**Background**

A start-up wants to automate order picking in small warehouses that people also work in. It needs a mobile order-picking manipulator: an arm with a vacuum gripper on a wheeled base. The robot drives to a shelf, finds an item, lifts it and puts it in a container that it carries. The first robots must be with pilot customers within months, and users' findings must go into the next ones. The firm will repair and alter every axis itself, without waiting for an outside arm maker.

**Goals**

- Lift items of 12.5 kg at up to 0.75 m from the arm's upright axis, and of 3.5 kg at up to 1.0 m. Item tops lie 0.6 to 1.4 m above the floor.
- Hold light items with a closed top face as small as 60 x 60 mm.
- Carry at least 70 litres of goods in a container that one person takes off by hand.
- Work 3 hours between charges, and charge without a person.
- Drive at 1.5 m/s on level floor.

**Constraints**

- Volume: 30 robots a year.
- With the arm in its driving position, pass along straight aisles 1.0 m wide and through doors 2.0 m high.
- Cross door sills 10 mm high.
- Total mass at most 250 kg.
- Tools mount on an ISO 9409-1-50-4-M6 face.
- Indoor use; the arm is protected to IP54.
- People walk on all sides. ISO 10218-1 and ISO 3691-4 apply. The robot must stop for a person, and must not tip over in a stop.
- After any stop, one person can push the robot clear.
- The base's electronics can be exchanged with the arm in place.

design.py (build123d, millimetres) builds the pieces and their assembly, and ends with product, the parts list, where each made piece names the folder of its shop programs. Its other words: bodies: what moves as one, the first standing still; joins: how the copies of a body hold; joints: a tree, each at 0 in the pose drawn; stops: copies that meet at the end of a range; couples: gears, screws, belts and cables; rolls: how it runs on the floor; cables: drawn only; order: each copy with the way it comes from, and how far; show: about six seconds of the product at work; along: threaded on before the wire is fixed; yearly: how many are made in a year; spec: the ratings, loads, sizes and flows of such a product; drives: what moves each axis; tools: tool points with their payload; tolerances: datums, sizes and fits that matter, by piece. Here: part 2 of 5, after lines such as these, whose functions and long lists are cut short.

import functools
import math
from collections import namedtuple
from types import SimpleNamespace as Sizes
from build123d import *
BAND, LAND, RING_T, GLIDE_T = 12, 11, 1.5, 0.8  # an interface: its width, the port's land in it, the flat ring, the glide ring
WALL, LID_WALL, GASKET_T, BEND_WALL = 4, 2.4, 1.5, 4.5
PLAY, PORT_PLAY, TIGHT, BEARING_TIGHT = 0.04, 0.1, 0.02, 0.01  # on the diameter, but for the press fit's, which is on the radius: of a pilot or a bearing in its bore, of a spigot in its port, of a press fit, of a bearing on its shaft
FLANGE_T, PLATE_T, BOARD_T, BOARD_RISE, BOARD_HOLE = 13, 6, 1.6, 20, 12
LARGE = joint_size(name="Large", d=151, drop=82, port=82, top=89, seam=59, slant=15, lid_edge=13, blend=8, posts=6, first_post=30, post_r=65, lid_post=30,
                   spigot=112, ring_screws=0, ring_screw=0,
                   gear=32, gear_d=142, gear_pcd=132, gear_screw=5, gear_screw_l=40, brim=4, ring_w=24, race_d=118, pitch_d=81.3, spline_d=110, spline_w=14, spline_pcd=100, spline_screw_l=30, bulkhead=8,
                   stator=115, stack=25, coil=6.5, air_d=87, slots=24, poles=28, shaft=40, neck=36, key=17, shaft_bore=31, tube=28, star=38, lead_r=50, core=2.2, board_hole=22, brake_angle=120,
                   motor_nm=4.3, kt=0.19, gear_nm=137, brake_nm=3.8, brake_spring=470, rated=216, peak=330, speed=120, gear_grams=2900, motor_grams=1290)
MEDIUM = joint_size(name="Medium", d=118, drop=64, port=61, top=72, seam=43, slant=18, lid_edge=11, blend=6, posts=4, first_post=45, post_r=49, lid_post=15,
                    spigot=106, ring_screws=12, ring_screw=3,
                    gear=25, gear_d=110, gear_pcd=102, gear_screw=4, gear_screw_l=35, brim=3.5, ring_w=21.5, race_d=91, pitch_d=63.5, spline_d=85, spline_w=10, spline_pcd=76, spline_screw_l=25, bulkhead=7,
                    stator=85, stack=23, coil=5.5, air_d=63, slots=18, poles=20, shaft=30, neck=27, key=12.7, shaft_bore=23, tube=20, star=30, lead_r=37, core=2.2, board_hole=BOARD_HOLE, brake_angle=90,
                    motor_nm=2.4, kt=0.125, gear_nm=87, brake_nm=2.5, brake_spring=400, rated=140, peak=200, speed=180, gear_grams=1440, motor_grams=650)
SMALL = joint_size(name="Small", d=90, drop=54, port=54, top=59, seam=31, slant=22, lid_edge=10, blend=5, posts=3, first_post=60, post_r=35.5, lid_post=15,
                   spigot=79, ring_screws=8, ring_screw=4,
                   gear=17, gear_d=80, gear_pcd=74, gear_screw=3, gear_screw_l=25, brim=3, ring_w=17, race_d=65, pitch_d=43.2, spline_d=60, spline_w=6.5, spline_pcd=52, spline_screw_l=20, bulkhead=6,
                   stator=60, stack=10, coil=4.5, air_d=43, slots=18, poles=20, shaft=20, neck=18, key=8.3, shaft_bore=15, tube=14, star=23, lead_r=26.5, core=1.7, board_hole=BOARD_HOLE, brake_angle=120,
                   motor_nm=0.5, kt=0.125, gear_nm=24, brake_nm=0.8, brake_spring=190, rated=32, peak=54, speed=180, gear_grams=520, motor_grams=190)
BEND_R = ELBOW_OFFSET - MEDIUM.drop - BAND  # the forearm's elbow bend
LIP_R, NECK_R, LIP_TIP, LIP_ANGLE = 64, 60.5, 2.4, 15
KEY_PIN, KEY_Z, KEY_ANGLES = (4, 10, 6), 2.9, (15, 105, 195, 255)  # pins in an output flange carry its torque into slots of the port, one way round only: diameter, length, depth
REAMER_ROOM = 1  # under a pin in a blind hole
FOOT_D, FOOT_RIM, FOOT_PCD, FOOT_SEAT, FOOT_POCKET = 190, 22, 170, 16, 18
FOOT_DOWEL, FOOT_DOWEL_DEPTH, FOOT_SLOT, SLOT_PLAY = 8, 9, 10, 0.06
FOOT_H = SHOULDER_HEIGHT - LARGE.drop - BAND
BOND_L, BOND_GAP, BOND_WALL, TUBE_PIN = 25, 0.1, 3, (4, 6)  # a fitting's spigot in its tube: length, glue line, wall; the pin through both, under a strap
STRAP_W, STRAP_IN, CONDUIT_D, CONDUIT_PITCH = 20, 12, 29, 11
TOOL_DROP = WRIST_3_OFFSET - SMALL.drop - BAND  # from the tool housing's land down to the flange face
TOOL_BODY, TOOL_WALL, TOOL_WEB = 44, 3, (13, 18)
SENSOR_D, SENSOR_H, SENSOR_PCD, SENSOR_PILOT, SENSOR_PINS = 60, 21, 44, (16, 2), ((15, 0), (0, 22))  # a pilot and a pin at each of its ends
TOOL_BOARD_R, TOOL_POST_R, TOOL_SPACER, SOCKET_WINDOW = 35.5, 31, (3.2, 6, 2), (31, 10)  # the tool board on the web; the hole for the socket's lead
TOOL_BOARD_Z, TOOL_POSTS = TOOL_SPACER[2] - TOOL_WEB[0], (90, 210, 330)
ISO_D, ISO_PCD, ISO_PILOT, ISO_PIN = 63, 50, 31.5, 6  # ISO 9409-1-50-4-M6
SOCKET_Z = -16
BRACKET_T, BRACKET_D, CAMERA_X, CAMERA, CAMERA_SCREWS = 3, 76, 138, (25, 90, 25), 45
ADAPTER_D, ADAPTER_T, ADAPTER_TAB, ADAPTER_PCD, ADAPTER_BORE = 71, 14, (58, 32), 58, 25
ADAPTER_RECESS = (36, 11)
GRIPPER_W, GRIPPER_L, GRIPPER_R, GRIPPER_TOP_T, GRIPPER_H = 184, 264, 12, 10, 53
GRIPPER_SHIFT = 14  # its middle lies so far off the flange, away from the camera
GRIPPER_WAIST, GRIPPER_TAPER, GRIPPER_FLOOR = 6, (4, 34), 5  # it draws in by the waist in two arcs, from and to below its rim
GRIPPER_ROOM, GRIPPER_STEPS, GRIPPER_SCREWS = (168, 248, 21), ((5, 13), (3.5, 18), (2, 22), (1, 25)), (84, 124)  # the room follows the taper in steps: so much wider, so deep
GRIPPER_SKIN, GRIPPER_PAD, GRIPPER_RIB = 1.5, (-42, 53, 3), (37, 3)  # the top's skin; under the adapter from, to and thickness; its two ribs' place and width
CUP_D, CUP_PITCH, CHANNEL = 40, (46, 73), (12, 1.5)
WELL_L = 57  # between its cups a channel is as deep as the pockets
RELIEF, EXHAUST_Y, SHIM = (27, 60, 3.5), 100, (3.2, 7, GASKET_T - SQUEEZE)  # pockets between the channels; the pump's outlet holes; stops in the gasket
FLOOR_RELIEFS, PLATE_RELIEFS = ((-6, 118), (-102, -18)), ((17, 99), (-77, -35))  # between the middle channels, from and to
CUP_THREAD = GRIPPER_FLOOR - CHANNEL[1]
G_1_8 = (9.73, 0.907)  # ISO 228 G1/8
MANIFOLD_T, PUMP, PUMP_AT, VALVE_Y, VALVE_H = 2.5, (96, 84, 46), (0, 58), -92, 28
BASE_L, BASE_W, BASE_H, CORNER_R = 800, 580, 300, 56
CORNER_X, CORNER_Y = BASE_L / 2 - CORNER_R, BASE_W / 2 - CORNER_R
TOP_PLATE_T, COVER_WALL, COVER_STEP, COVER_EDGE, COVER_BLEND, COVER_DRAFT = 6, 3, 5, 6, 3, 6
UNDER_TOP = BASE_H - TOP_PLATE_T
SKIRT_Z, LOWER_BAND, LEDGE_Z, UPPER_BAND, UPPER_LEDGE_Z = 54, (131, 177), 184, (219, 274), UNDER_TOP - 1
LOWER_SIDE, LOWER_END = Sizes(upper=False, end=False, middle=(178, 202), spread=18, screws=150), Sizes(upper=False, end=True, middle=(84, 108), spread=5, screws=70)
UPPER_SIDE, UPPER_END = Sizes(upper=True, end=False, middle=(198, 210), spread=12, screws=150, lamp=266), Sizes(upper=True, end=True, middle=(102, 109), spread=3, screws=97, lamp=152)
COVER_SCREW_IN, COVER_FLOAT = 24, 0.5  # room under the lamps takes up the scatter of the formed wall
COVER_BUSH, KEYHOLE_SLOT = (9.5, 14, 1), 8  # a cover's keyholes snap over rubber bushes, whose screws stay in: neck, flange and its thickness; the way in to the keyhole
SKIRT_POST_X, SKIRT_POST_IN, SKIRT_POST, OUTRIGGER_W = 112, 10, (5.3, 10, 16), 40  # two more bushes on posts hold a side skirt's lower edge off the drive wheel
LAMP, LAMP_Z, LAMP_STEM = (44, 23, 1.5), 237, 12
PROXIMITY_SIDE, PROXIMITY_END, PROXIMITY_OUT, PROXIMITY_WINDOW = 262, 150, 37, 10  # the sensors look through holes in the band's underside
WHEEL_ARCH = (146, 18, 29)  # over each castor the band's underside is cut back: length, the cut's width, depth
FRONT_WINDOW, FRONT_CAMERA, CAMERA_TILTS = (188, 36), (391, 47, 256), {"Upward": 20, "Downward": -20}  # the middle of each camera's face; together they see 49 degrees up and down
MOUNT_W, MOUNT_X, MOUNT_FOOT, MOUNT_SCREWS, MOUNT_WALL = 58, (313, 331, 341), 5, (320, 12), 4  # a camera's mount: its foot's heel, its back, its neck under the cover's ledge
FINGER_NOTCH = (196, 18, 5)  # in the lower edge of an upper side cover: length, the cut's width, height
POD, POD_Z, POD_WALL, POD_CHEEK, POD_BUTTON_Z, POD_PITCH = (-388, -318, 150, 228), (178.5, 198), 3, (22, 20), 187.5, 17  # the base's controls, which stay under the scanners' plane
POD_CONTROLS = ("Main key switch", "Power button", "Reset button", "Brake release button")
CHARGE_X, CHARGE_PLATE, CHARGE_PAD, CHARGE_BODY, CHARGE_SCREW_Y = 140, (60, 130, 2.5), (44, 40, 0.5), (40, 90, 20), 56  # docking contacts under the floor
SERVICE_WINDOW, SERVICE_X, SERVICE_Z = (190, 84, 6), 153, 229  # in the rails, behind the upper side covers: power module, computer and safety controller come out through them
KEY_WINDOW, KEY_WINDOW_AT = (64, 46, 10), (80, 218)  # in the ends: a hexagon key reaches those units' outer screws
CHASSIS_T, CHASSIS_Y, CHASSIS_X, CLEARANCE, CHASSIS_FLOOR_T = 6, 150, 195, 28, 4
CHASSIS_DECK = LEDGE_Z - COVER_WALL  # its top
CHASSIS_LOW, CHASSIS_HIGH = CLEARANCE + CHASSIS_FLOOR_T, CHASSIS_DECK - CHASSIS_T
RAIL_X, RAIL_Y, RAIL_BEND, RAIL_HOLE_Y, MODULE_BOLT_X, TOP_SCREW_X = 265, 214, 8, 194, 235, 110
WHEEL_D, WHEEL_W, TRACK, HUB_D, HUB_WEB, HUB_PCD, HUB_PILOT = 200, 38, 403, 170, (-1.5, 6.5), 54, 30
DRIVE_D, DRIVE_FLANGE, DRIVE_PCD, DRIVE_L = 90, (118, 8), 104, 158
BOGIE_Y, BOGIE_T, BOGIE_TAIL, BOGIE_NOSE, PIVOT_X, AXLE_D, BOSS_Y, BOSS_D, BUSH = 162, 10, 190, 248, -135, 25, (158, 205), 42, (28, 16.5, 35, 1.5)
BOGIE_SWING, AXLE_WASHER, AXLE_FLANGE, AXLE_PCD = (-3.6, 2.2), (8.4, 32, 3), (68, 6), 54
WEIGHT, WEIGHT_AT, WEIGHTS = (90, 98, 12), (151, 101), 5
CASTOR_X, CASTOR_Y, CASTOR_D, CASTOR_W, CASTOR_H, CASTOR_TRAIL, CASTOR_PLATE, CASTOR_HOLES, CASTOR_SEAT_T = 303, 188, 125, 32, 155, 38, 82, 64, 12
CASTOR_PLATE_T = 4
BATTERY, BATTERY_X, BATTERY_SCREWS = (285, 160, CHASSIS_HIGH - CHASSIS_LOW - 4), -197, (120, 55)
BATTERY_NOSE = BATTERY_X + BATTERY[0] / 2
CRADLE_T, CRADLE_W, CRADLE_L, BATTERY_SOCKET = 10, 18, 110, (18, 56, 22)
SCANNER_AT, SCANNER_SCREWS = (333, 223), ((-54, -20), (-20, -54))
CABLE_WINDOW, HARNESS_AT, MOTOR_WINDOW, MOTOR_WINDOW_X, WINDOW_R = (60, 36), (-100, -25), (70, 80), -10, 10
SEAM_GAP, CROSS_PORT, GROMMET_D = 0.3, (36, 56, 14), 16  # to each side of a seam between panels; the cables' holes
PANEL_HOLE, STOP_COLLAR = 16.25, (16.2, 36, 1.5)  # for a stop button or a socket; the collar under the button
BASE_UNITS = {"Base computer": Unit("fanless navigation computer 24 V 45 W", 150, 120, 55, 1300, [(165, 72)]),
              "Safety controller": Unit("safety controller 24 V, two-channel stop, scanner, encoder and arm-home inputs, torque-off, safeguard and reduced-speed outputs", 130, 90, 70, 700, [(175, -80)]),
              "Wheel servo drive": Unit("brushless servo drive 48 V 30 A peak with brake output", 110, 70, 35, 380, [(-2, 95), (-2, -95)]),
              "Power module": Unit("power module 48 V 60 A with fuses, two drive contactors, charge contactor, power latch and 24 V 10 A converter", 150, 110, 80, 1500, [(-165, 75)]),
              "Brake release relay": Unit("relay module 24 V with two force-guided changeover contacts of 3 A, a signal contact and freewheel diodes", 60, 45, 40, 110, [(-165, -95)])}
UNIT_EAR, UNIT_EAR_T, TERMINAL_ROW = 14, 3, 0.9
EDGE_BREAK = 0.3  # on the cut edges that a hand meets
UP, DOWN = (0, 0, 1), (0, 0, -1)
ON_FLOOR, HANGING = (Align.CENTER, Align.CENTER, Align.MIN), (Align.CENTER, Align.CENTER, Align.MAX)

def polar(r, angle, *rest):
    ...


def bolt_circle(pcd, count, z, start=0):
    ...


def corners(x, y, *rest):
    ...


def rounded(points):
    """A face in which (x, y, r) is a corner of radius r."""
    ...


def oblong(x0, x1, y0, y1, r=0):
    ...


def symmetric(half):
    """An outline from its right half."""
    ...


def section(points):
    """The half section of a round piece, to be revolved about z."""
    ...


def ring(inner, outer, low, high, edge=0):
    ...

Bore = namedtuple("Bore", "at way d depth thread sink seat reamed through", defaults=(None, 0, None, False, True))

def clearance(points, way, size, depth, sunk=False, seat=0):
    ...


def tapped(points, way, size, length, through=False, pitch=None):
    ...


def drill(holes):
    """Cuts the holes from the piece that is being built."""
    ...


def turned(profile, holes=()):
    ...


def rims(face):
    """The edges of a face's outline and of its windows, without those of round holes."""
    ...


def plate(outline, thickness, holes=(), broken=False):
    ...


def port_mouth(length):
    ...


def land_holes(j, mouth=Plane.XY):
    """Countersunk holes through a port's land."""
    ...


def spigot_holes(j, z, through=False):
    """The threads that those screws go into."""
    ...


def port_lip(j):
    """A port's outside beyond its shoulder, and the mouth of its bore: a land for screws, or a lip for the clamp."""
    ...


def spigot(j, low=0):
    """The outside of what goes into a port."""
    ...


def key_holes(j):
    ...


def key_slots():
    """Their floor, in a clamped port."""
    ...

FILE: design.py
# ---------------------------------------------------------------- foot, tubes, elbow bend, conduit
def foot_profile():
    lip = [(r, z + FOOT_H, *c) for r, z, *c in port_lip(LARGE)]
    return [(74, 0, 0.5), (FOOT_D / 2, 0, 0.5), (FOOT_D / 2, FOOT_RIM), (LARGE.r, FOOT_H), *lip, (LARGE.spigot / 2, FOOT_H - 8), (66, FOOT_H - 8), (74, FOOT_SEAT)]


def foot_holes():
    dowel = Bore((FOOT_PCD / 2, 0, 0), UP, FOOT_DOWEL, FOOT_DOWEL_DEPTH, reamed=True, through=False)
    return [dowel] + [Bore(p, UP, 8.5, FOOT_SEAT) for p in bolt_circle(FOOT_PCD, 4, 0, 45)]


def foot_slot():
    with BuildSketch() as slot:
        with Locations((-FOOT_PCD / 2, 0)):
            SlotOverall(FOOT_SLOT, FOOT_DOWEL + SLOT_PLAY)
    return slot.sketch


def foot_pockets():
    with BuildSketch() as pockets:
        with PolarLocations(FOOT_PCD / 2 + 10, 4, start_angle=45):
            SlotCenterToCenter(20, FOOT_POCKET)
    return pockets.sketch


def make_foot():
    with BuildPart() as foot:
        revolve(section(foot_profile()), Axis.Z)
        extrude(Pos(0, 0, FOOT_SEAT) * foot_pockets(), FOOT_H, mode=Mode.SUBTRACT)
        extrude(Pos(0, 0, FOOT_H) * key_slots(), LAND, mode=Mode.SUBTRACT)
        extrude(foot_slot(), FOOT_DOWEL_DEPTH, mode=Mode.SUBTRACT)
        drill(foot_holes())
    return foot.part


def fitting_bores(end):
    """Its inside radius at the port's end and at the tube's."""
    return end.j.spigot / 2 - (7 if end.j.ring_screws else 9), end.tube.bored / 2 - BOND_GAP - BOND_WALL


def fitting_profile(end):
    """Its origin is the mouth of the port that it goes into."""
    j, tube, (bore, inside) = end.j, end.tube, fitting_bores(end)
    bond, top, low = inside + BOND_WALL, end.nose + BOND_L, 0.5 if j.ring_screws else 0
    neck = [(j.spigot / 2 - PORT_PLAY / 2, LAND), (j.r - RING_T, LAND), (j.r - RING_T, BAND)] if j.ring_screws else [(NECK_R, BAND)]
    return [(bore, low, 0.5), *spigot(j, low), *neck, (j.r, BAND, 0.3), (j.r, BAND + 3), (tube.d / 2 + 0.5, end.nose), (bond, end.nose), (bond, top, 0.8), (inside, top, 0.5), (inside, end.nose + 2), (bore, BAND + 2)]


def fitting_holes(end):
    j, inward = end.j, polar(-1, end.pin, 0)
    pin = Bore(polar(end.tube.bored / 2 - BOND_GAP, end.pin, end.nose + STRAP_IN), inward, TUBE_PIN[0], BOND_WALL + 0.5, reamed=True)
    return spigot_holes(j, LAND / 2, True) + key_holes(j) + [pin]


def make_fitting(end):
    return turned(fitting_profile(end), fitting_holes(end))


def tube_profile(tube):
    inner, bored, depth, length = tube.d / 2 - tube.wall, tube.bored / 2, BOND_L + 1, tube.length
    return [(bored, 0, 0.3), (tube.d / 2, 0), (tube.d / 2, length), (bored, length, 0.3), (bored, length - depth), (inner, length - depth), (inner, depth), (bored, depth)]


def tube_holes(tube):
    """They lie in one line, which sets the axes at the tube's two ends parallel."""
    return [Bore((0, -tube.d / 2, z), (0, 1, 0), TUBE_PIN[0], tube.wall, reamed=True) for z in (STRAP_IN, tube.length - STRAP_IN)]


def make_tube(tube):
    return turned(tube_profile(tube), tube_holes(tube))


BEND_MOUTHS = (port_mouth(BEND_R), Plane.XY.offset(BEND_R))


def bend_body(r):
    """A quarter torus from the mouth on the z axis round to the mouth on the x axis."""
    with BuildPart() as body:
        with BuildSketch(BEND_MOUTHS[1]):
            Circle(r)
        revolve(axis=Axis((BEND_R, 0, BEND_R), (0, -1, 0)), revolution_arc=90)
    return body.part


def bend_holes():
    return [h for mouth in BEND_MOUTHS for h in land_holes(MEDIUM, mouth)]


def make_elbow_bend():
    j = MEDIUM
    with BuildPart() as bend:
        add(bend_body(j.r - 0.5))
        add(bend_body(j.r - 0.5 - BEND_WALL), mode=Mode.SUBTRACT)
        for mouth, axis in zip(BEND_MOUTHS, (Axis.X, Axis.Z)):
            revolve(mouth * section([(j.spigot / 2, 0), *port_lip(j)]), axis)
        drill(bend_holes())
    return bend.part


def make_conduit_strap(tube):
    """A strap round the tube, with the conduit's clip standing off it along x."""
    with BuildPart() as strap:
        Cylinder(tube.d / 2 + 2.5, STRAP_W)
        with Locations((tube.d / 2, 0)):
            Box(12, 40, STRAP_W)
            Box(tube.conduit - tube.d / 2, 18, 14, align=(Align.MIN, Align.CENTER, Align.CENTER))
        with Locations((tube.conduit, 0)):
            Cylinder(CONDUIT_D / 2 + 4.5, 16)
            with Locations((CONDUIT_D / 2 + 5, 0)):
                Box(8, 14, 8)  # its catch
            Cylinder(CONDUIT_D / 2, 16, mode=Mode.SUBTRACT)
        Cylinder(tube.d / 2, STRAP_W, mode=Mode.SUBTRACT)
    return strap.part


def make_conduit(tube):
    """The run along one tube, as it lies in its clips."""
    r = CONDUIT_D / 2
    rib = section([(r - 4, -3.5), (r, -3.5, 1), (r, 3.5, 1), (r - 4, 3.5)])
    with BuildPart() as conduit:
        with BuildLine() as route:
            FilletPolyline(*tube.route, radius=tube.bends)
        way = route.wire()
        with BuildSketch(Plane(way @ 0, z_dir=way % 0)):
            Circle(r - 3)
            Circle(r - 5, mode=Mode.SUBTRACT)
        sweep(path=way)
        shares = [(k + 0.5) * CONDUIT_PITCH / way.length for k in range(int(way.length / CONDUIT_PITCH))]
        with Locations(*[Plane(way @ share, z_dir=way % share) for share in shares]):
            add(Solid.revolve(rib, 360, Axis.Z))
    return conduit.part


# ---------------------------------------------------------------- tool flange, camera, gripper
def tool_housing_profile():
    """Its origin is its mouth."""
    j, (web_top, web_low), pilot = SMALL, TOOL_WEB, SENSOR_PILOT[0] / 2
    return [(j.r - TOOL_WALL, -TOOL_BODY, 0.3), (j.r, -TOOL_BODY, 0.8), (j.r, 0, 0.3), *port_lip(j), (j.spigot / 2, 0), (j.spigot / 2 - 3, 0), (j.spigot / 2 - 3, -web_top),
            (pilot, -web_top, 0.5), (pilot, -web_low, 0.5), (j.r - TOOL_WALL, -web_low)]


def tool_housing_holes():
    top, t = -TOOL_WEB[0], TOOL_WEB[1] - TOOL_WEB[0]
    web = clearance(bolt_circle(SENSOR_PCD, 6, top, 30), DOWN, 4, t, sunk=True) + tapped([polar(TOOL_POST_R, a, top) for a in TOOL_POSTS], DOWN, 3, t, True)
    web += [Bore((*SENSOR_PINS[0], top), DOWN, KEY_PIN[0], t, reamed=True), Bore((SOCKET_WINDOW[0], 0, top), DOWN, SOCKET_WINDOW[1], t)]
    return web + land_holes(SMALL) + [Bore((SMALL.r, 0, SOCKET_Z), (-1, 0, 0), 7, 11, (8, 1, 6), through=False)]


def make_tool_housing():
    return turned(tool_housing_profile(), tool_housing_holes())


def tool_board_outline():
    with BuildSketch() as outline:
        Circle(TOOL_BOARD_R)
        Circle(BOARD_HOLE / 2, mode=Mode.SUBTRACT)
        with Locations((TOOL_BOARD_R, 0)):
            RectangleRounded(2 * SOCKET_WINDOW[1], SOCKET_WINDOW[1] + 2, 2, mode=Mode.SUBTRACT)
        with Locations(*[polar(TOOL_POST_R, a) for a in TOOL_POSTS]):
            Circle(1.6, mode=Mode.SUBTRACT)
    return outline.sketch


def make_tool_board():
    return plate(tool_board_outline(), BOARD_T)


def sensor_holes():
    return tapped(bolt_circle(SENSOR_PCD, 6, 0, 30), DOWN, 4, 8) + tapped(bolt_circle(ISO_PCD, 4, -SENSOR_H, 22.5), UP, 5, 8)


def make_force_sensor():
    """A pilot centres each of its ends; the pin that clocks it lies in a slot."""
    r, pilot, high, waist = SENSOR_D / 2, SENSOR_PILOT[0] / 2, SENSOR_PILOT[1], -SENSOR_H / 2
    with BuildPart() as sensor:
        revolve(section([(0, high + 0.5 - SENSOR_H), (pilot, high + 0.5 - SENSOR_H), (pilot, -SENSOR_H, 0.3), (r, -SENSOR_H, 0.5), (r, waist - 1), (r - 1, waist - 1), (r - 1, waist + 1), (r, waist + 1),
                         (r, 0, 0.5), (pilot - TIGHT / 2, 0), (pilot - TIGHT / 2, high, 0.3), (0, high)]), Axis.Z)
        for (x, y), z in zip(SENSOR_PINS, (0, -SENSOR_H)):
            with BuildSketch(Plane.XY.offset(z)), Locations((x, y)):
                SlotCenterToCenter(1, KEY_PIN[0] + TIGHT, rotation=math.degrees(math.atan2(y, x)))
            extrude(amount=KEY_PIN[2], both=True, mode=Mode.SUBTRACT)
        drill(sensor_holes())
    return sensor.part


def make_tool_socket():
    return turned([(0, -9), (3.2, -9), (3.2, -WALL), (4, -WALL), (4, 0), (6.5, 0), (6.5, 3), (5, 3), (5, 8, 1), (0, 8)])


TOOL_FLANGE_T = TOOL_DROP - TOOL_WEB[1] - SENSOR_H


def tool_flange_profile():
    """Its origin is the middle of the ISO 9409-1-50-4-M6 face."""
    step, r, pilot, top = TOOL_DROP - TOOL_BODY, SMALL.r - TOOL_WALL - 0.5, SENSOR_PILOT[0] / 2 - TIGHT / 2, TOOL_FLANGE_T + SENSOR_PILOT[1]
    return [(ISO_PILOT / 2, 0, 0.5), (ISO_D / 2, 0, 0.5), (ISO_D / 2, step), (r, step, 0.5), (r, TOOL_FLANGE_T, 0.5), (pilot, TOOL_FLANGE_T), (pilot, top, 0.3), (4, top, 0.3), (4, 6.2, 0.3), (ISO_PILOT / 2, 6.2)]


def tool_flange_holes():
    pins = [Bore(polar(ISO_PCD / 2, 180, 0), UP, ISO_PIN, 8, reamed=True, through=False), Bore((*SENSOR_PINS[1], TOOL_FLANGE_T), DOWN, KEY_PIN[0], KEY_PIN[2] + REAMER_ROOM, reamed=True, through=False)]
    return pins + tapped(bolt_circle(ISO_PCD, 4, 0, 45), UP, 6, TOOL_FLANGE_T, True) + clearance(bolt_circle(ISO_PCD, 4, 0, 22.5), UP, 5, TOOL_FLANGE_T, seat=6)


def make_tool_flange():
    return turned(tool_flange_profile(), tool_flange_holes())


def camera_bracket_outline():
    with BuildSketch() as outline:
        Circle(BRACKET_D / 2)
        Rectangle(CAMERA_X, 26, align=(Align.MIN, Align.CENTER))
        with Locations((CAMERA_X, 0)):
            RectangleRounded(CAMERA[0], CAMERA[1], 6)
        Circle(ISO_PILOT / 2 + 0.2, mode=Mode.SUBTRACT)
        with Locations(*bolt_circle(ISO_PCD, 4, 0, 45), polar(ISO_PCD / 2, 180)):
            Circle(3.3, mode=Mode.SUBTRACT)
    return outline.sketch


def camera_bracket_holes():
    return clearance([(CAMERA_X, side * CAMERA_SCREWS / 2, BRACKET_T) for side in (-1, 1)], DOWN, 3, BRACKET_T)


def make_camera_bracket():
    return plate(camera_bracket_outline(), BRACKET_T, camera_bracket_holes())


def camera_holes():
    return tapped([(0, side * CAMERA_SCREWS / 2, 0) for side in (-1, 1)], DOWN, 3, 5)


def make_depth_camera():
    """Its back lies on z = 0, and it looks along -z."""
    with BuildPart() as camera:
        with BuildSketch():
            RectangleRounded(CAMERA[0], CAMERA[1], 9)
        extrude(amount=-CAMERA[2])
        chamfer(camera.faces().sort_by(Axis.Z)[0].edges(), 2)
        with Locations(*[(0, y, -CAMERA[2]) for y in (-32, -17, 4, 32)]):
            Cylinder(4.5, 1, align=ON_FLOOR, mode=Mode.SUBTRACT)  # lenses and projector
        drill(camera_holes())
    return camera.part


def adapter_outline():
    with BuildSketch() as outline:
        Circle(ADAPTER_D / 2)
        with Locations((-ADAPTER_TAB[0] / 2, 0)):
            RectangleRounded(*ADAPTER_TAB, 5)
        fillet([v for v in outline.vertices() if abs(math.hypot(v.X, v.Y) - ADAPTER_D / 2) < 0.01 and v.X < 0], 7)
    return outline.sketch


def adapter_holes():
    pin = Bore(polar(ISO_PCD / 2, 180, 0), DOWN, ISO_PIN + 0.1, 8, through=False)  # the pilot centres it, and the pin only clocks it
    return [pin] + clearance(bolt_circle(ISO_PCD, 4, -ADAPTER_T, 45), UP, 6, ADAPTER_T, seat=6.5) + tapped(adapter_screws(-ADAPTER_T), UP, 5, 9)


def adapter_screws(z, shift=0):
    r = ADAPTER_PCD / 2
    return [(x + shift, y, z) for x, y in ((r, 0), (0, r), (12 - ADAPTER_TAB[0], 0), (0, -r))]


def make_tool_adapter():
    with BuildPart() as adapter:
        extrude(adapter_outline(), -ADAPTER_T)
        Cylinder(ISO_PILOT / 2 - PLAY / 2, BRACKET_T + 4, align=ON_FLOOR)  # ISO 9409-1 pilot
        chamfer(adapter.faces().sort_by(Axis.Z)[-1].edges(), 0.5)
        Hole(ADAPTER_BORE / 2)
        with Locations((0, 0, -ADAPTER_T)):
            Cylinder(ADAPTER_RECESS[0] / 2, ADAPTER_RECESS[1], align=ON_FLOOR, mode=Mode.SUBTRACT)
        drill(adapter_holes())
    return adapter.part


def gripper_outline(inset=0):
    with BuildSketch() as outline:
        RectangleRounded(GRIPPER_W - 2 * inset, GRIPPER_L - 2 * inset, GRIPPER_R - inset)
    return outline.sketch


def gripper_room_outline(inset=0):
    with BuildSketch() as outline:
        RectangleRounded(GRIPPER_ROOM[0] - 2 * inset, GRIPPER_ROOM[1] - 2 * inset, GRIPPER_ROOM[2] - inset)
    return outline.sketch


GRIPPER_PORT, GRIPPER_SOCKET = (44, -53), (4, -58)  # where the camera's lead goes in, and the tool cable's socket


def gripper_top_holes():
    top = GRIPPER_TOP_T
    exhaust = [Bore((9 * k, EXHAUST_Y, top), DOWN, 4, GRIPPER_SKIN) for k in range(-2, 3)]
    return exhaust + clearance(corners(*GRIPPER_SCREWS, top), DOWN, 4, top, sunk=True) + clearance(adapter_screws(top, GRIPPER_SHIFT), DOWN, 5, GRIPPER_PAD[2]) + [Bore((*at, top), DOWN, d, GRIPPER_SKIN) for at, d in ((GRIPPER_PORT, GROMMET_D), (GRIPPER_SOCKET, PANEL_HOLE))]


def gripper_top_pockets():
    """Each outline, and the skin that it leaves."""
    wider, (rib, width), (first, last, pad), r = GRIPPER_STEPS[0][0], GRIPPER_RIB, GRIPPER_PAD, 10.5
    x, y, corner, inner, outer = GRIPPER_ROOM[0] / 2 + wider, GRIPPER_ROOM[1] / 2 + wider, GRIPPER_ROOM[2] + wider, rib - width / 2, rib + width / 2
    ends = [rounded(symmetric([(x, side * outer, r), (x, side * y, corner)])) for side in (-1, 1)]
    return [(oblong(-x, x, -inner, inner, r), pad), *[(outline, GRIPPER_SKIN) for outline in (*ends, oblong(-x, first, -inner, inner, r), oblong(last, x, -inner, inner, r))]]


def make_gripper_top():
    with BuildPart() as top:
        extrude(gripper_outline(), GRIPPER_TOP_T)
        chamfer(top.faces().sort_by(Axis.Z)[-1].edges(), 2)
        for outline, skin in gripper_top_pockets():
            extrude(outline, GRIPPER_TOP_T - skin, dir=UP, mode=Mode.SUBTRACT)
        drill(gripper_top_holes())
    return top.part


CUP_ROWS = [(k - 1.5) * CUP_PITCH[0] for k in range(4)]
CUPS = [(x, (k - 1.5) * CUP_PITCH[1]) for x in CUP_ROWS for k in range(4)]
MANIFOLD_SCREWS = [(x * CUP_PITCH[0], y) for x in (-1, 1) for y in (-108, -36, 36, 108)] + [(0, -12), (0, -108)]


def channel_outline():
    with BuildSketch() as outline:
        with Locations(*[(x, 0) for x in CUP_ROWS]):
            SlotCenterToCenter(3 * CUP_PITCH[1], CHANNEL[0], rotation=90)
    return outline.sketch


def well_outline():
    with BuildSketch() as outline:
        with GridLocations(*CUP_PITCH, 4, 3):
            SlotOverall(WELL_L, CHANNEL[0], rotation=90)
    return outline.sketch


def relief_outline(middle=FLOOR_RELIEFS):
    with BuildSketch() as outline:
        with GridLocations(2 * CUP_PITCH[0], 72, 2, 3):
            RectangleRounded(*RELIEF[:2], 6)
        for span in middle:
            add(oblong(-RELIEF[0] / 2, RELIEF[0] / 2, *span, 6))
    return outline.sketch


def gripper_body_holes():
    cups = tapped([(x, y, -GRIPPER_H) for x, y in CUPS], UP, G_1_8[0], CUP_THREAD, True, G_1_8[1])
    floor = tapped([(x, y, -GRIPPER_H) for x, y in MANIFOLD_SCREWS], UP, 3, GRIPPER_FLOOR, True)
    return cups + floor + tapped(corners(*GRIPPER_SCREWS, 0), DOWN, 4, 8)


def gripper_flank():
    """The section from a corner's axis out to the wall."""
    (rim, waist), r = GRIPPER_TAPER, GRIPPER_R - GRIPPER_WAIST
    turn = (GRIPPER_R - GRIPPER_WAIST / 2, -(rim + waist) / 2)
    with BuildSketch(Plane.XZ) as flank:
        with BuildLine():
            Polyline((r, -waist), (r, -GRIPPER_H), (0, -GRIPPER_H), (0, 0), (GRIPPER_R, 0), (GRIPPER_R, -rim))
            TangentArc((GRIPPER_R, -rim), turn, tangent=(0, -1))
            TangentArc((r, -waist), turn, tangent=(0, 1))
        make_face()
    return flank.sketch.face()


def make_gripper_body():
    x, y, flank = GRIPPER_W / 2 - GRIPPER_R, GRIPPER_L / 2 - GRIPPER_R, gripper_flank()
    with BuildPart() as body:
        Box(2 * x, 2 * y, GRIPPER_H, align=HANGING)
        for k, (out, half) in enumerate([(x, y), (y, x)] * 2):
            corner = Rot(0, 0, 90 * k) * Pos(out, half)
            extrude(corner * flank, 2 * half, dir=polar(1, 90 * k - 90, 0))
            revolve(corner * flank, Axis(corner.position, UP), 90)
        chamfer([edge for face in body.faces().filter_by(Plane.XY) for edge in rims(face)], EDGE_BREAK)
        extrude(gripper_room_outline(), GRIPPER_FLOOR - GRIPPER_H, mode=Mode.SUBTRACT)
        for wider, depth in GRIPPER_STEPS:
            extrude(gripper_room_outline(-wider), -depth, mode=Mode.SUBTRACT)
        extrude(Pos(0, 0, GRIPPER_FLOOR - GRIPPER_H) * channel_outline(), -CHANNEL[1], mode=Mode.SUBTRACT)  # one channel to each row of cups
        extrude(Pos(0, 0, GRIPPER_FLOOR - GRIPPER_H) * relief_outline(), -RELIEF[2], mode=Mode.SUBTRACT)
        extrude(Pos(0, 0, GRIPPER_FLOOR - GRIPPER_H) * well_outline(), -RELIEF[2], mode=Mode.SUBTRACT)
        drill(gripper_body_holes())
    return body.part


def manifold_outline(gasket=False):
    with BuildSketch() as outline:
        add(gripper_room_outline(4))
        add(relief_outline(PLATE_RELIEFS), mode=Mode.SUBTRACT)
        with Locations(*MANIFOLD_SCREWS):
            Circle(SHIM[1] / 2 + 0.1 if gasket else 1.7, mode=Mode.SUBTRACT)
        if gasket:
            with Locations(*[(x, VALVE_Y) for x in CUP_ROWS], *gripper_unit_screws(0)):
                Circle(4, mode=Mode.SUBTRACT)
    return outline.sketch


VACUUM_CONTROL, VACUUM_CONTROL_AT, TOOL_HUB = (40, 44, 18), (0, -56), (36, 36, 8)


def ears(at, length, z):
    """The two screws of a unit in the gripper."""
    return [(at[0], at[1] + side * (length / 2 + 5), z) for side in (-1, 1)]


def gripper_unit_screws(z):
    return ears(PUMP_AT, PUMP[1], z) + ears(VACUUM_CONTROL_AT, VACUUM_CONTROL[1], z)


def manifold_holes():
    return tapped([(x, VALVE_Y, MANIFOLD_T) for x in CUP_ROWS], DOWN, 5, MANIFOLD_T, True) + tapped(gripper_unit_screws(MANIFOLD_T), DOWN, 3, MANIFOLD_T, True)


def make_manifold_plate():
    return plate(manifold_outline(), MANIFOLD_T, manifold_holes())


def make_manifold_gasket():
    return plate(manifold_outline(True), GASKET_T)


def make_vacuum_pump():
    w, length, h = PUMP
    with BuildPart() as pump:
        Box(16, length + 20, 2, align=ON_FLOOR)
        with Locations((0, length / 2, 0)):
            Box(w, h, h, align=(Align.CENTER, Align.MAX, Align.MIN))  # the crank case, with a diaphragm head on each side
        chamfer(pump.edges().filter_by(Axis.X).group_by(SortBy.LENGTH)[-1], 5)
        with Locations(Plane.XZ * Pos(0, h / 2, 0)):
            Cylinder(h / 2 - 2.5, length - 2)  # motor
        drill(clearance(ears((0, 0), length, 2), DOWN, 3, 2))
    return pump.part


def make_vacuum_control():
    with BuildPart() as control:
        Box(12, VACUUM_CONTROL[1] + 20, 2, align=ON_FLOOR)
        Box(*VACUUM_CONTROL, align=ON_FLOOR)
        drill(clearance(ears((0, 0), VACUUM_CONTROL[1], 2), DOWN, 3, 2))
    return control.part


def make_tool_hub():
    return plate(oblong(*[side * size / 2 for size in TOOL_HUB[:2] for side in (-1, 1)], 3), TOOL_HUB[2])


def make_vacuum_valve():
    return turned([(1.2, -3.5), (2.5, -3.5), (2.5, 0), (8, 0), (8, 22, 1), (3, 22), (3, VALVE_H), (1.2, VALVE_H)])


def make_cup_fitting():
    """The rush of air through an uncovered cup shuts the valve in it, so that the other cups of its row keep their vacuum."""
    with BuildPart() as fitting:
        with BuildSketch():
            RegularPolygon(7, 6, major_radius=False)
        extrude(amount=-5)
        revolve(ring(0, G_1_8[0] / 2, 0, CUP_THREAD), Axis.Z)
        revolve(section([(0, -5), (4, -5), (4, -12), (5.2, -13.2), (3.6, -16), (0, -16)]), Axis.Z)  # the cup's neck goes over this barb
        revolve(section([(0, -16), (2, -16), (2, -1), (1.2, 0), (1.2, CUP_THREAD), (0, CUP_THREAD)]), Axis.Z, mode=Mode.SUBTRACT)  # the valve's seat; its ball is left out
    return fitting.part


def make_suction_cup():
    r = CUP_D / 2
    return turned([(3.85, -5), (8.5, -5), (8.5, -12), (10, -15), (r - 1, -22), (r - 1, -24), (13, -28), (r, -35), (r - 1.5, -35), (10.5, -28), (r - 3.5, -23), (8, -16), (3.85, -12)])


# ---------------------------------------------------------------- base: chassis and running gear
def cut_out(outline, circles=(), windows=()):
    """A flat outline less round holes (x, y, d) and windows (x, y, length, width, radius)."""
    with BuildSketch() as flat:
        add(outline)
        for x, y, d in circles:
            with Locations((x, y)):
                Circle(d / 2, mode=Mode.SUBTRACT)
        for x, y, *size in windows:
            with Locations((x, y)):
                RectangleRounded(*size, mode=Mode.SUBTRACT)
    return flat.sketch


def battery_screws(z):
    """Two at its tail, where a spanner reaches them from behind."""
    return [(BATTERY_X - BATTERY_SCREWS[0], side * BATTERY_SCREWS[1], z) for side in (-1, 1)]


def socket_screws(z):
    return [(BATTERY_NOSE + BATTERY_SOCKET[0] / 2, side * 20, z) for side in (-1, 1)]


def cradle_outline():
    """It guides the battery's nose onto its socket."""
    nose, y, mouth = BATTERY_NOSE + 0.5, BATTERY[1] / 2 + 0.5, BATTERY_NOSE - CRADLE_L
    half = [(nose, y), (mouth + 20, y), (mouth, y + 6), (mouth, y + CRADLE_W), (nose + CRADLE_W + 2, y + CRADLE_W, 8)]
    return rounded([*half, *[(x, -y, *r) for x, y, *r in reversed(half)]])


def cradle_holes():
    return clearance(socket_screws(CRADLE_T), DOWN, 4, CRADLE_T)


def make_battery_cradle():
    return plate(cradle_outline(), CRADLE_T, cradle_holes())


def battery_socket_holes():
    return tapped(socket_screws(0), UP, 4, 9)


def make_battery_socket():
    with BuildPart() as socket:
        with Locations((BATTERY_NOSE + BATTERY_SOCKET[0] / 2, 0)):
            Box(*BATTERY_SOCKET, align=ON_FLOOR)
        drill(battery_socket_holes())
    return socket.part


def chassis_floor_outline():
    wide, tail, bay = CHASSIS_Y + CHASSIS_T, BATTERY_X - BATTERY[0] / 2, BATTERY[1] / 2 + 2
    tip, arm = CORNER_Y + SKIRT_POST_IN + 8, OUTRIGGER_W / 2
    outriggers = [p for x in (SKIRT_POST_X, -SKIRT_POST_X) for p in ((x + arm, wide, 6), (x + arm, tip, 6), (x - arm, tip, 6), (x - arm, wide, 6))]
    half = [(CHASSIS_X, wide), *outriggers, (-CHASSIS_X, wide), (-CHASSIS_X, bay, 6), (tail, bay, 6)]
    edge = rounded([*half, *[(x, -y, *r) for x, y, *r in reversed(half)]])
    screws = [(x, y, 6.6) for x, y, _ in battery_screws(0)] + [(x, y, 5) for x, y, _ in socket_screws(0)]
    return cut_out(edge, screws, [(CHARGE_X, 0, CHARGE_BODY[0] + 2, CHARGE_BODY[1] + 2, 2)])


def chassis_floor_holes():
    return tapped([(CHARGE_X, side * CHARGE_SCREW_Y, CHASSIS_FLOOR_T) for side in (-1, 1)], DOWN, 4, CHASSIS_FLOOR_T, True) + tapped(skirt_posts(CHASSIS_FLOOR_T), DOWN, 5, CHASSIS_FLOOR_T, True)


def make_chassis_floor():
    return plate(chassis_floor_outline(), CHASSIS_FLOOR_T, chassis_floor_holes(), broken=True)


def charge_contact_holes():
    return clearance([(0, side * CHARGE_SCREW_Y, -CHARGE_PLATE[2]) for side in (-1, 1)], UP, 4, CHARGE_PLATE[2], sunk=True)


def make_charge_contacts():
    """The robot drives over the dock's sprung contacts. Its two pads are dead until the power module finds a charger on them."""
    with BuildPart() as block:
        Box(*CHARGE_PLATE, align=HANGING)
        chamfer(block.faces().sort_by(Axis.Z)[0].edges(), 1.5)
        Box(*CHARGE_BODY, align=ON_FLOOR)
        with Locations((0, 0, -CHARGE_PLATE[2])), GridLocations(1, CHARGE_PAD[1] + 12, 1, 2):
            Box(*CHARGE_PAD, align=HANGING)
        drill(charge_contact_holes())
    return block.part


def chassis_web_outline():
    """Drawn upright: y is the height above the floor."""
    return cut_out(oblong(-CHASSIS_X, CHASSIS_X, CHASSIS_LOW, CHASSIS_HIGH), [(0, WHEEL_D / 2, DRIVE_D + 20)], [(125, WHEEL_D / 2, 90, 90, 15)])


def chassis_web_holes():
    screws = [(PIVOT_X + x, WHEEL_D / 2 + y, z) for x, y, z in axle_screws(CHASSIS_T)]
    return [Bore((PIVOT_X, WHEEL_D / 2, CHASSIS_T), DOWN, AXLE_D, CHASSIS_T, reamed=True)] + tapped(screws, DOWN, 6, CHASSIS_T, True)


def make_chassis_web():
    return plate(chassis_web_outline(), CHASSIS_T, chassis_web_holes())


def bulkhead_outline():
    return cut_out(oblong(-CHASSIS_Y, CHASSIS_Y, CHASSIS_LOW, CHASSIS_HIGH), windows=[(x, WHEEL_D / 2, 105, 85, 15) for x in (-68, 68)])


def make_chassis_bulkhead():
    return plate(bulkhead_outline(), CHASSIS_FLOOR_T)

def cover_place(cover, side):
    """A cover is drawn with x along it, y up and z outward; its open back lies on z = 0."""
    out = Vector(side, 0, 0) if cover.end else Vector(0, side, 0)
    return Plane(out * (CORNER_X if cover.end else CORNER_Y), x_dir=Vector(UP).cross(out), z_dir=out).location


def cover_screws(cover, z):
    """In the base's frame."""
    return [tuple((cover_place(cover, side) * Pos(x, z, COVER_SCREW_IN)).position) for side in (-1, 1) for x in (-cover.screws, cover.screws)]


def skirt_posts(z):
    return corners(SKIRT_POST_X, CORNER_Y + SKIRT_POST_IN, z)


def scanner_places():
    return [Rot(0, 0, turn) * Pos(*SCANNER_AT, CHASSIS_DECK) for turn in (0, 180)]


def unit_screws(unit, at, z):
    return [(at[0] + side * (unit.l + UNIT_EAR) / 2, at[1], z) for side in (-1, 1)]


def castor_screws(x, y, z):
    return [(x + u, y + v, z) for u, v in corners(CASTOR_HOLES / 2, CASTOR_HOLES / 2)]


def chassis_deck_outline():
    x, y, slot, ear, tab = CORNER_X - 1, CORNER_Y - 1, TRACK / 2 - WHEEL_W / 2 - 5, LOWER_SIDE.screws, LOWER_END.screws + 16
    reach = COVER_SCREW_IN + 14
    quarter = [(x + reach, tab, 6), (x, tab), (x, y), (ear + 25, y), (ear + 25, y + reach, 6), (ear - 60, y + reach, 6), (ear - 60, slot, 6)]
    half = [(p[0], -p[1], *p[2:]) for p in reversed(quarter)] + quarter
    return cut_out(rounded(symmetric(half)), windows=[(MOTOR_WINDOW_X, 0, *MOTOR_WINDOW, WINDOW_R), (305, 0, 44, 200, 12), (-305, 0, 44, 200, 12)])


def chassis_deck_holes():
    top = CHASSIS_T
    units = [p for unit in BASE_UNITS.values() for at in unit.places for p in unit_screws(unit, at, top)]
    scanners = [(*tuple((place * Pos(p)).position)[:2], top) for place in scanner_places() for p in SCANNER_SCREWS]
    return tapped(units + scanners + pod_screws(top) + cover_screws(LOWER_SIDE, top) + cover_screws(LOWER_END, top), DOWN, 5, top, True)


def make_chassis_deck():
    return plate(chassis_deck_outline(), CHASSIS_T, chassis_deck_holes())


def angle_section(leg, height, t, r):
    """An upright leg on x = 0 to t, with a flange toward +x at its top."""
    return rounded([(0, 0), (t, 0), (t, height - t, r), (leg, height - t), (leg, height), (0, height, r + t)])


def chassis_rail_holes():
    top = [(x, RAIL_HOLE_Y, UNDER_TOP) for x in (-MODULE_BOLT_X, MODULE_BOLT_X, -TOP_SCREW_X, TOP_SCREW_X)]
    return clearance(top[:2], DOWN, 10, CHASSIS_T) + tapped(top[2:], DOWN, 6, CHASSIS_T, True)


RAIL_PORT = (*CABLE_WINDOW, 235)  # a window for the lamps' and scanners' leads: its length, its height, how high it lies
RAIL_WINDOWS = [(0, RAIL_PORT[2], *CABLE_WINDOW, WINDOW_R), *[(side * SERVICE_X, SERVICE_Z, *SERVICE_WINDOW) for side in (-1, 1)]]


def make_chassis_rail():
    with BuildPart() as rail:
        extrude(Plane.YZ * Pos(CHASSIS_Y, CHASSIS_DECK) * angle_section(RAIL_Y - CHASSIS_Y, UNDER_TOP - CHASSIS_DECK, CHASSIS_T, RAIL_BEND), RAIL_X, both=True)
        with BuildSketch(Plane.XZ):
            for x, z, *size in RAIL_WINDOWS:
                with Locations((x, z)):
                    RectangleRounded(*size)
        extrude(amount=-RAIL_Y, mode=Mode.SUBTRACT)
        drill(chassis_rail_holes())
    return rail.part


def chassis_end_outline():
    key_windows = [(side * KEY_WINDOW_AT[0], KEY_WINDOW_AT[1], *KEY_WINDOW) for side in (-1, 1)]
    return cut_out(oblong(-CHASSIS_Y, CHASSIS_Y, CHASSIS_DECK, UNDER_TOP - 4), windows=[(0, RAIL_PORT[2], *CABLE_WINDOW, WINDOW_R), *key_windows])


def make_chassis_end():
    return plate(chassis_end_outline(), CHASSIS_FLOOR_T)


def bumper_places():
    return [Pos(x, y, UNDER_TOP) * Rot(0, 0, turn) for (x, y), turn in zip(corners(CORNER_X, CORNER_Y), (180, 90, 270, 0))]


BUMPER_SCREWS = [(-90, CORNER_R - 13), (CORNER_R - 13, -90)]


def top_plate_outline():
    edge = oblong(-BASE_L / 2 + 3, BASE_L / 2 - 3, -BASE_W / 2 + 3, BASE_W / 2 - 3, CORNER_R - 3)
    return cut_out(edge, [(x, y, 11) for x, y in corners(MODULE_BOLT_X, RAIL_HOLE_Y)], [(*HARNESS_AT, *CABLE_WINDOW, WINDOW_R)])


def top_plate_holes():
    top = TOP_PLATE_T
    bumpers = [(*tuple((place * Pos(p)).position)[:2], top) for place in bumper_places() for p in BUMPER_SCREWS]
    hung = bumpers + cover_screws(UPPER_SIDE, top) + cover_screws(UPPER_END, top) + [(x, y + side * FRONT_CAMERA[1], top) for x, y, _ in mount_screws(0) for side in (-1, 1)]
    return clearance(corners(TOP_SCREW_X, RAIL_HOLE_Y, top), DOWN, 6, top, sunk=True) + tapped(hung, DOWN, 4, top, True)


def make_top_plate():
    return plate(top_plate_outline(), TOP_PLATE_T, top_plate_holes(), broken=True)


def drive_screws(z):
    return [(x, y + WHEEL_D / 2, z) for x, y, _ in bolt_circle(DRIVE_PCD, 6, 0)]


def weight_screws(z):
    return [(WEIGHT_AT[0] + x, WEIGHT_AT[1], z) for x in (-22, 22)]


def bogie_arm_outline():
    """Drawn upright: y is the height above the floor."""
    low, neck = WEIGHT_AT[1] - WEIGHT[1] / 2, [(-CHASSIS_X, 84, 20), (-222, 124, 20), (-BOGIE_NOSE, CASTOR_D + 10, 4)]  # the neck arches over the castor's swing
    edge = rounded([(BOGIE_TAIL, low, 6), (70, low, 20), (45, 36, 20), (-45, 36, 20), (PIVOT_X - 30, 68, 20), *neck, (-BOGIE_NOSE, CASTOR_H), (BOGIE_TAIL, CASTOR_H, 6)])
    return cut_out(edge, [(0, WHEEL_D / 2, DRIVE_D + 0.6), (PIVOT_X, WHEEL_D / 2, BOSS_D + 0.3)])


def bogie_arm_holes():
    return tapped(drive_screws(BOGIE_T), DOWN, 6, BOGIE_T, True) + tapped(weight_screws(BOGIE_T), DOWN, 8, BOGIE_T, True)


def make_bogie_arm():
    return plate(bogie_arm_outline(), BOGIE_T, bogie_arm_holes())


def bogie_boss_profile(stock=0):
    length, bore = BOSS_Y[1] - BOSS_Y[0], BUSH[0] / 2 - stock
    return [(bore, 0, 0.6 + stock), (BOSS_D / 2, 0, 0.5), (BOSS_D / 2, length, 0.5), (bore, length, 0.6 + stock)]


def make_bogie_boss():
    return turned(bogie_boss_profile())


def make_bush():
    d, length, flange, t = BUSH
    return turned([(AXLE_D / 2 + 0.03, -t), (flange / 2, -t), (flange / 2, 0), (d / 2 + 0.025, 0), (d / 2 + 0.025, length - t, 0.5), (AXLE_D / 2 + 0.03, length - t)])


AXLE_END = BOSS_Y[1] + BUSH[3] + 0.5 - CHASSIS_Y  # from the web's inner face


def axle_profile():
    r, (flange, t) = AXLE_D / 2 - PLAY / 2, AXLE_FLANGE
    return [(0, -t), (flange / 2, -t), (flange / 2, 0, 0.5), (r, 0), (r, AXLE_END, 1), (0, AXLE_END)]


def axle_screws(z):
    return bolt_circle(AXLE_PCD, 4, z, 45)


def axle_holes():
    return tapped([(0, 0, AXLE_END)], DOWN, 8, 16) + clearance(axle_screws(-AXLE_FLANGE[1]), UP, 6, AXLE_FLANGE[1])


def make_bogie_axle():
    return turned(axle_profile(), axle_holes())


def castor_seat_outline():
    return oblong(-CASTOR_PLATE / 2, CASTOR_X - CHASSIS_X - 18, -CASTOR_PLATE / 2, CASTOR_PLATE / 2, 5)


def castor_seat_holes():
    return tapped(castor_screws(0, 0, CASTOR_SEAT_T), DOWN, 8, CASTOR_SEAT_T, True)


def make_castor_seat():
    return plate(castor_seat_outline(), CASTOR_SEAT_T, castor_seat_holes())


def castor_plate_outline():
    return oblong(*[side * CASTOR_PLATE / 2 for side in (-1, 1, -1, 1)], 4)


def castor_block_holes():
    return tapped(castor_screws(0, 0, 0), UP, 8, 11)


CASTOR_BLOCK_T = CHASSIS_HIGH - CASTOR_H


def make_castor_block():
    return plate(castor_plate_outline(), CASTOR_BLOCK_T, castor_block_holes())


def weight_outline():
    return cut_out(oblong(-WEIGHT[0] / 2, WEIGHT[0] / 2, -WEIGHT[1] / 2, WEIGHT[1] / 2, 6), [(x - WEIGHT_AT[0], 0, 9) for x, _, _ in weight_screws(0)])


def make_traction_weight():
    return plate(weight_outline(), WEIGHT[2])


def make_castor_plate():
    with BuildPart() as top:
        extrude(castor_plate_outline(), -CASTOR_PLATE_T)
        drill(clearance(castor_screws(0, 0, 0), DOWN, 8, CASTOR_PLATE_T))
        Cylinder(30, 9, align=HANGING)
    return top.part


def make_castor_fork():
    axle, outer = CASTOR_D / 2 - CASTOR_H, CASTOR_W / 2 + 5
    with BuildPart() as fork:
        with Locations((0, 0, -9.3)):
            Cylinder(32, 12, align=HANGING)
        leg = rounded([(-30, -20), (-CASTOR_TRAIL - 16, axle - 16, 12), (-8, axle - 12), (-8, axle - 26), (33, axle - 26, 3), (33, axle + 16), (22, -20)])  # with the foot guard ahead of the wheel
        for side in (-1, 1):
            extrude(Plane.XZ.offset(side * (outer - 1.5)) * leg, 1.5, both=True)
        with Locations((31.5, 0, axle - 4)):
            Box(3, 2 * outer - 1, 38)
        with Locations(Plane.XZ * Pos(-CASTOR_TRAIL, axle)):
            Cylinder(5, 2 * outer)
            with Locations((0, 0, outer + 1.5), (0, 0, -outer - 1.5)):
                Cylinder(8, 4)
    return fork.part


def make_castor_tyre():
    return make_tyre(CASTOR_D, CASTOR_D - 20, CASTOR_W, 8)


def make_castor_wheel():
    r, w = CASTOR_D / 2 - 10, CASTOR_W / 2
    return turned([(5.1, -w - 1.5), (14, -w - 1.5), (16, 4 - w), (r - 7, 4 - w), (r - 5, -w), (r, -w), (r, w), (r - 5, w), (r - 7, w - 4), (16, w - 4), (14, w + 1.5), (5.1, w + 1.5)])


def make_tyre(d, bore, w, edge):
    with BuildPart() as tyre:
        revolve(Plane.XZ * rounded([(bore / 2, -w / 2), (d / 2, -w / 2, edge), (d / 2, w / 2, edge), (bore / 2, w / 2)]), Axis.Z)
    return tyre.part


def wheel_hub_profile():
    """Its origin is the middle of the tread; z points outward."""
    r, w, (inner, outer) = HUB_D / 2 - 0.05, WHEEL_W / 2, HUB_WEB
    return [(HUB_PILOT / 2, inner, 0.5), (r - 9, inner), (r - 6, -w), (r, -w, 1), (r, w, 1), (r - 6, w), (r - 9, outer), (HUB_PILOT / 2, outer, 0.5)]


def wheel_hub_holes():
    return clearance(bolt_circle(HUB_PCD, 6, HUB_WEB[1]), DOWN, 6, HUB_WEB[1] - HUB_WEB[0])


def make_wheel_hub():
    return turned(wheel_hub_profile(), wheel_hub_holes())


def make_gear_motor():
    """Its flange seats on z = 0; gearbox, motor, brake and encoder follow each other toward -z."""
    r, (flange, t) = DRIVE_D / 2, DRIVE_FLANGE
    body = [(0, -DRIVE_L), (r - 12, -DRIVE_L, 3), (r - 12, -140), (r - 7, -140, 1), (r - 7, -118), (r - 4, -118, 1), (r - 4, -55), (r, -55, 1), (r, 0), (flange / 2, 0), (flange / 2, t, 1), (35.3, t), (35.3, -12), (0, -12)]
    return turned(body, clearance(bolt_circle(DRIVE_PCD, 6, t), DOWN, 6, t))


DRIVE_FACE = TRACK / 2 + HUB_WEB[0] - BOGIE_Y - BOGIE_T


def gear_output_holes():
    return tapped(bolt_circle(HUB_PCD, 6, DRIVE_FACE), DOWN, 6, 12)


def make_gear_motor_output():
    pilot = HUB_PILOT / 2 - PLAY / 2
    return turned([(0, -11.7), (35, -11.7), (35, DRIVE_FACE, 0.5), (pilot, DRIVE_FACE), (pilot, DRIVE_FACE + 5, 0.8), (0, DRIVE_FACE + 5)], gear_output_holes())


def battery_holes():
    return tapped([(x - BATTERY_X, y, 0) for x, y, _ in battery_screws(0)], UP, 6, 10)


def make_battery():
    with BuildPart() as pack:
        Box(*BATTERY, align=ON_FLOOR)
        fillet(pack.edges().filter_by(Axis.X), 6)
        with Locations((-BATTERY[0] / 2, 0, 90)):
            Box(36, 90, 24, mode=Mode.SUBTRACT)  # grip
        drill(battery_holes())
    return pack.part


def make_unit(unit):
    """An electronics case with two ears, cooling grooves and a row of terminals on its top."""
    with BuildPart() as case:
        Box(unit.l + 2 * UNIT_EAR, 0.6 * unit.w, UNIT_EAR_T, align=ON_FLOOR)
        Box(unit.l, unit.w, unit.h - 10, align=ON_FLOOR)
        with Locations((0, 0.15 * unit.w, unit.h - 10)), GridLocations(1, 0.12 * unit.w, 1, 5):
            Box(unit.l, 0.06 * unit.w, 8, mode=Mode.SUBTRACT)
        with Locations((0, 10 - unit.w / 2, 0)):
            Box(TERMINAL_ROW * unit.l, 14, unit.h, align=ON_FLOOR)
        drill(clearance(unit_screws(unit, (0, 0), UNIT_EAR_T), DOWN, 5, UNIT_EAR_T))
    return case.part


def make_scanner():
    """It hangs head down from its foot, which stands in its blind quarter."""
    with BuildPart() as scanner:
        with BuildSketch(Plane.XY.offset(42)):
            RectangleRounded(88, 88, 30)
        extrude(amount=42)
        revolve(section([(0, 6), (31, 6), (37, 42), (0, 42)]), Axis.Z)
        extrude(rounded([(-62, -12, 5), (-62, -30, 5), (-30, -62, 5), (-12, -62, 5), (-12, -46, 5), (-46, -12, 5)]), 3, dir=UP)
        with Locations((-38, -38, 0)):
            Cylinder(9, 70, align=ON_FLOOR)
        drill(clearance([(*p, 3) for p in SCANNER_SCREWS], DOWN, 5, 3))
    return scanner.part


def front_camera(tilt):
    """Its place on its mount, which is drawn in the base's frame about y = 0."""
    x, z = polar(1, tilt)
    return (Pos(FRONT_CAMERA[0] - CAMERA[2] * x, 0, FRONT_CAMERA[2] - CAMERA[2] * z) * Plane((0, 0, 0), x_dir=(-z, 0, x), z_dir=(-x, 0, -z)).location)


def mount_screws(z):
    return [(MOUNT_SCREWS[0], side * MOUNT_SCREWS[1], z) for side in (-1, 1)]


def camera_mount_holes(tilt):
    place, reach = front_camera(tilt), 42
    camera = clearance([point(place, (*h.at[:2], reach)) for h in camera_holes()], heading(place, DOWN), 3, reach, seat=reach - MOUNT_WALL)
    return camera + clearance(mount_screws(UNDER_TOP - MOUNT_FOOT), UP, 4, MOUNT_FOOT)


def make_camera_mount(tilt):
    (heel, back, neck), under = MOUNT_X, UNDER_TOP - MOUNT_FOOT
    high, low = [tuple((front_camera(tilt) * Pos(side * CAMERA[0] / 2, 0, 0)).position)[::2] for side in (1, -1)]
    side = rounded([(heel, UNDER_TOP), (heel, under), (back, under, 2), (back, low[1] - 8, 2), (*low, 2), (*high, 2), (neck, under - 5, 2), (neck, UNDER_TOP)])
    with BuildPart() as mount:
        extrude(Plane.XZ * side, MOUNT_W / 2, both=True)
        drill(camera_mount_holes(tilt))
    return mount.part


def pod_screws(z):
    return [(POD[1] - POD_CHEEK[0] / 2, y, z) for y in (POD[2] + POD_CHEEK[1] / 2, POD[3] - POD_CHEEK[1] / 2)]


def pod_buttons():
    return [(POD[0], sum(POD[2:]) / 2 + (k - 1.5) * POD_PITCH, POD_BUTTON_Z) for k in range(len(POD_CONTROLS))]


def pod_holes():
    high = POD_Z[1] - CHASSIS_DECK
    return [Bore(p, (1, 0, 0), 12.3, POD_WALL) for p in pod_buttons()] + clearance(pod_screws(POD_Z[1]), DOWN, 5, high, seat=high - 3)


def make_control_pod():
    """It stands on the chassis deck and reaches out over the lower rear cover; it is open below, and behind between its two cheeks."""
    (face, back, right, left), (low, high), (length, width) = POD, POD_Z, POD_CHEEK
    with BuildPart() as pod:
        extrude(Pos(0, 0, low) * oblong(*POD, 2), high - low, dir=UP)
        chamfer(pod.faces().sort_by(Axis.Z)[-1].edges(), 1)
        extrude(Pos(0, 0, low) * oblong(face + POD_WALL, back - length, right + 4, left - 4), high - low - 2, dir=UP, mode=Mode.SUBTRACT)
        extrude(Pos(0, 0, low) * oblong(back - length, back, right + width, left - width), high - low - 2, dir=UP, mode=Mode.SUBTRACT)
        extrude(Pos(0, 0, low) * oblong(-CORNER_X, back, right, left), CHASSIS_DECK - low, dir=UP, mode=Mode.SUBTRACT)
        drill(pod_holes())
    return pod.part


# ---------------------------------------------------------------- base: covers and lights
def tray(halves, low, high, depth, spread, inset, corner=0):
    """A block with round edges, a level top and draft on its other sides, which runs on below z = 0. With an inset: the room inside it."""
    draft, slope, past = math.tan(math.radians(COVER_DRAFT)), (halves[1] - halves[0]) / (high - low), 8 + inset

    def outline(z):
        side = halves[0] + spread * (depth - z) / depth - inset * math.hypot(1, slope, spread / depth)
        return Pos(0, 0, z) * rounded(symmetric([(side + slope * (y - low), y) for y in (low + inset - draft * (depth - z), high - inset)]))

    with BuildPart() as block:
        loft([outline(-past), outline(depth - inset)], ruled=True)
        if corner:
            fillet(block.faces().sort_by(Axis.Z)[-1].edges().sort_by(Axis.X)[::3], corner - inset)
        sharp = [e for e in block.edges() if e.center().Z > 1 - past and (not corner or e.bounding_box().size.Y < 10)]
        fillet(sharp, COVER_EDGE - inset)
    return block.part


def cover_extent(cover):
    """Where it is trimmed: half its length, its lower edge."""
    return (BASE_W if cover.end else CORNER_X - 0.6), (UPPER_BAND[0] if cover.upper else 0)


def cover_body(cover, inset):
    """The band with its raised middle. Where a cover is open, this runs on beyond its trimmed edge."""
    low, high = (UPPER_BAND[0] - 25, UPPER_BAND[1]) if cover.upper else LOWER_BAND
    half, depth = (BASE_W / 2 - COVER_STEP - 2.6 if cover.end else CORNER_X + 20), CORNER_R - COVER_STEP
    with BuildPart() as body:
        add(tray((half, half), low, high, depth, 2.6, inset, depth - 3 if cover.end else 0))
        add(tray(cover.middle, low - 8 if cover.upper else SKIRT_Z, UPPER_LEDGE_Z if cover.upper else LEDGE_Z, CORNER_R, cover.spread, inset))
        fillet([e for e in body.edges(Select.NEW) if e.center().Z > -7.5 - inset], COVER_BLEND + inset)
    return body.part


def underside(low, depth, out):
    """The height of a drafted underside, so far out from the cover's back."""
    return low - (depth - out) * math.tan(math.radians(COVER_DRAFT))


def keyholes(cover):
    """In the ledge, and in the underside of a side skirt."""
    rows = [(cover.screws, UPPER_LEDGE_Z if cover.upper else LEDGE_Z, COVER_SCREW_IN, -1)] + [(SKIRT_POST_X, underside(SKIRT_Z, CORNER_R, SKIRT_POST_IN), SKIRT_POST_IN, 1)] * (cover is LOWER_SIDE)
    return [Bore((side * x, high, out), (0, way, 0), COVER_BUSH[0], COVER_WALL + 0.5) for x, high, out, way in rows for side in (-1, 1)]


def cover_holes(cover):
    if cover.upper:
        return [Bore((side * cover.lamp, LAMP_Z, CORNER_R - COVER_STEP), DOWN, 16, COVER_WALL) for side in (-1, 1)]
    return [Bore(p, (0, *polar(1, -COVER_DRAFT)), PROXIMITY_WINDOW, COVER_WALL + 0.5) for p in proximity_points(cover)]


def proximity_points(cover):
    return [(side * (PROXIMITY_END if cover.end else PROXIMITY_SIDE), underside(LOWER_BAND[0], CORNER_R - COVER_STEP, PROXIMITY_OUT), PROXIMITY_OUT) for side in (-1, 1)]


def holder_places(cover):
    """Inside the cover, over each sensor's hole: x outward along the underside, z up from it."""
    return [Plane(p, x_dir=(0, *polar(1, 90 - COVER_DRAFT)), z_dir=(0, *polar(1, -COVER_DRAFT))).offset(COVER_WALL).location for p in proximity_points(cover)]


def camera_window():
    return Pos(0, FRONT_CAMERA[2]) * oblong(*[side * size / 2 for size in FRONT_WINDOW for side in (-1, 1)], 8)


def finger_notch():
    length, width, high = FINGER_NOTCH
    with BuildSketch() as notch:
        with Locations((0, UPPER_BAND[0] + high - width / 2)):
            SlotOverall(length, width)
    return notch.sketch


def wheel_arches(cover):
    with BuildSketch() as arches:
        with Locations(*[(side * (CASTOR_Y if cover.end else CASTOR_X), LOWER_BAND[0] - 2) for side in (-1, 1)]):
            SlotOverall(*WHEEL_ARCH[:2])
    return arches.sketch
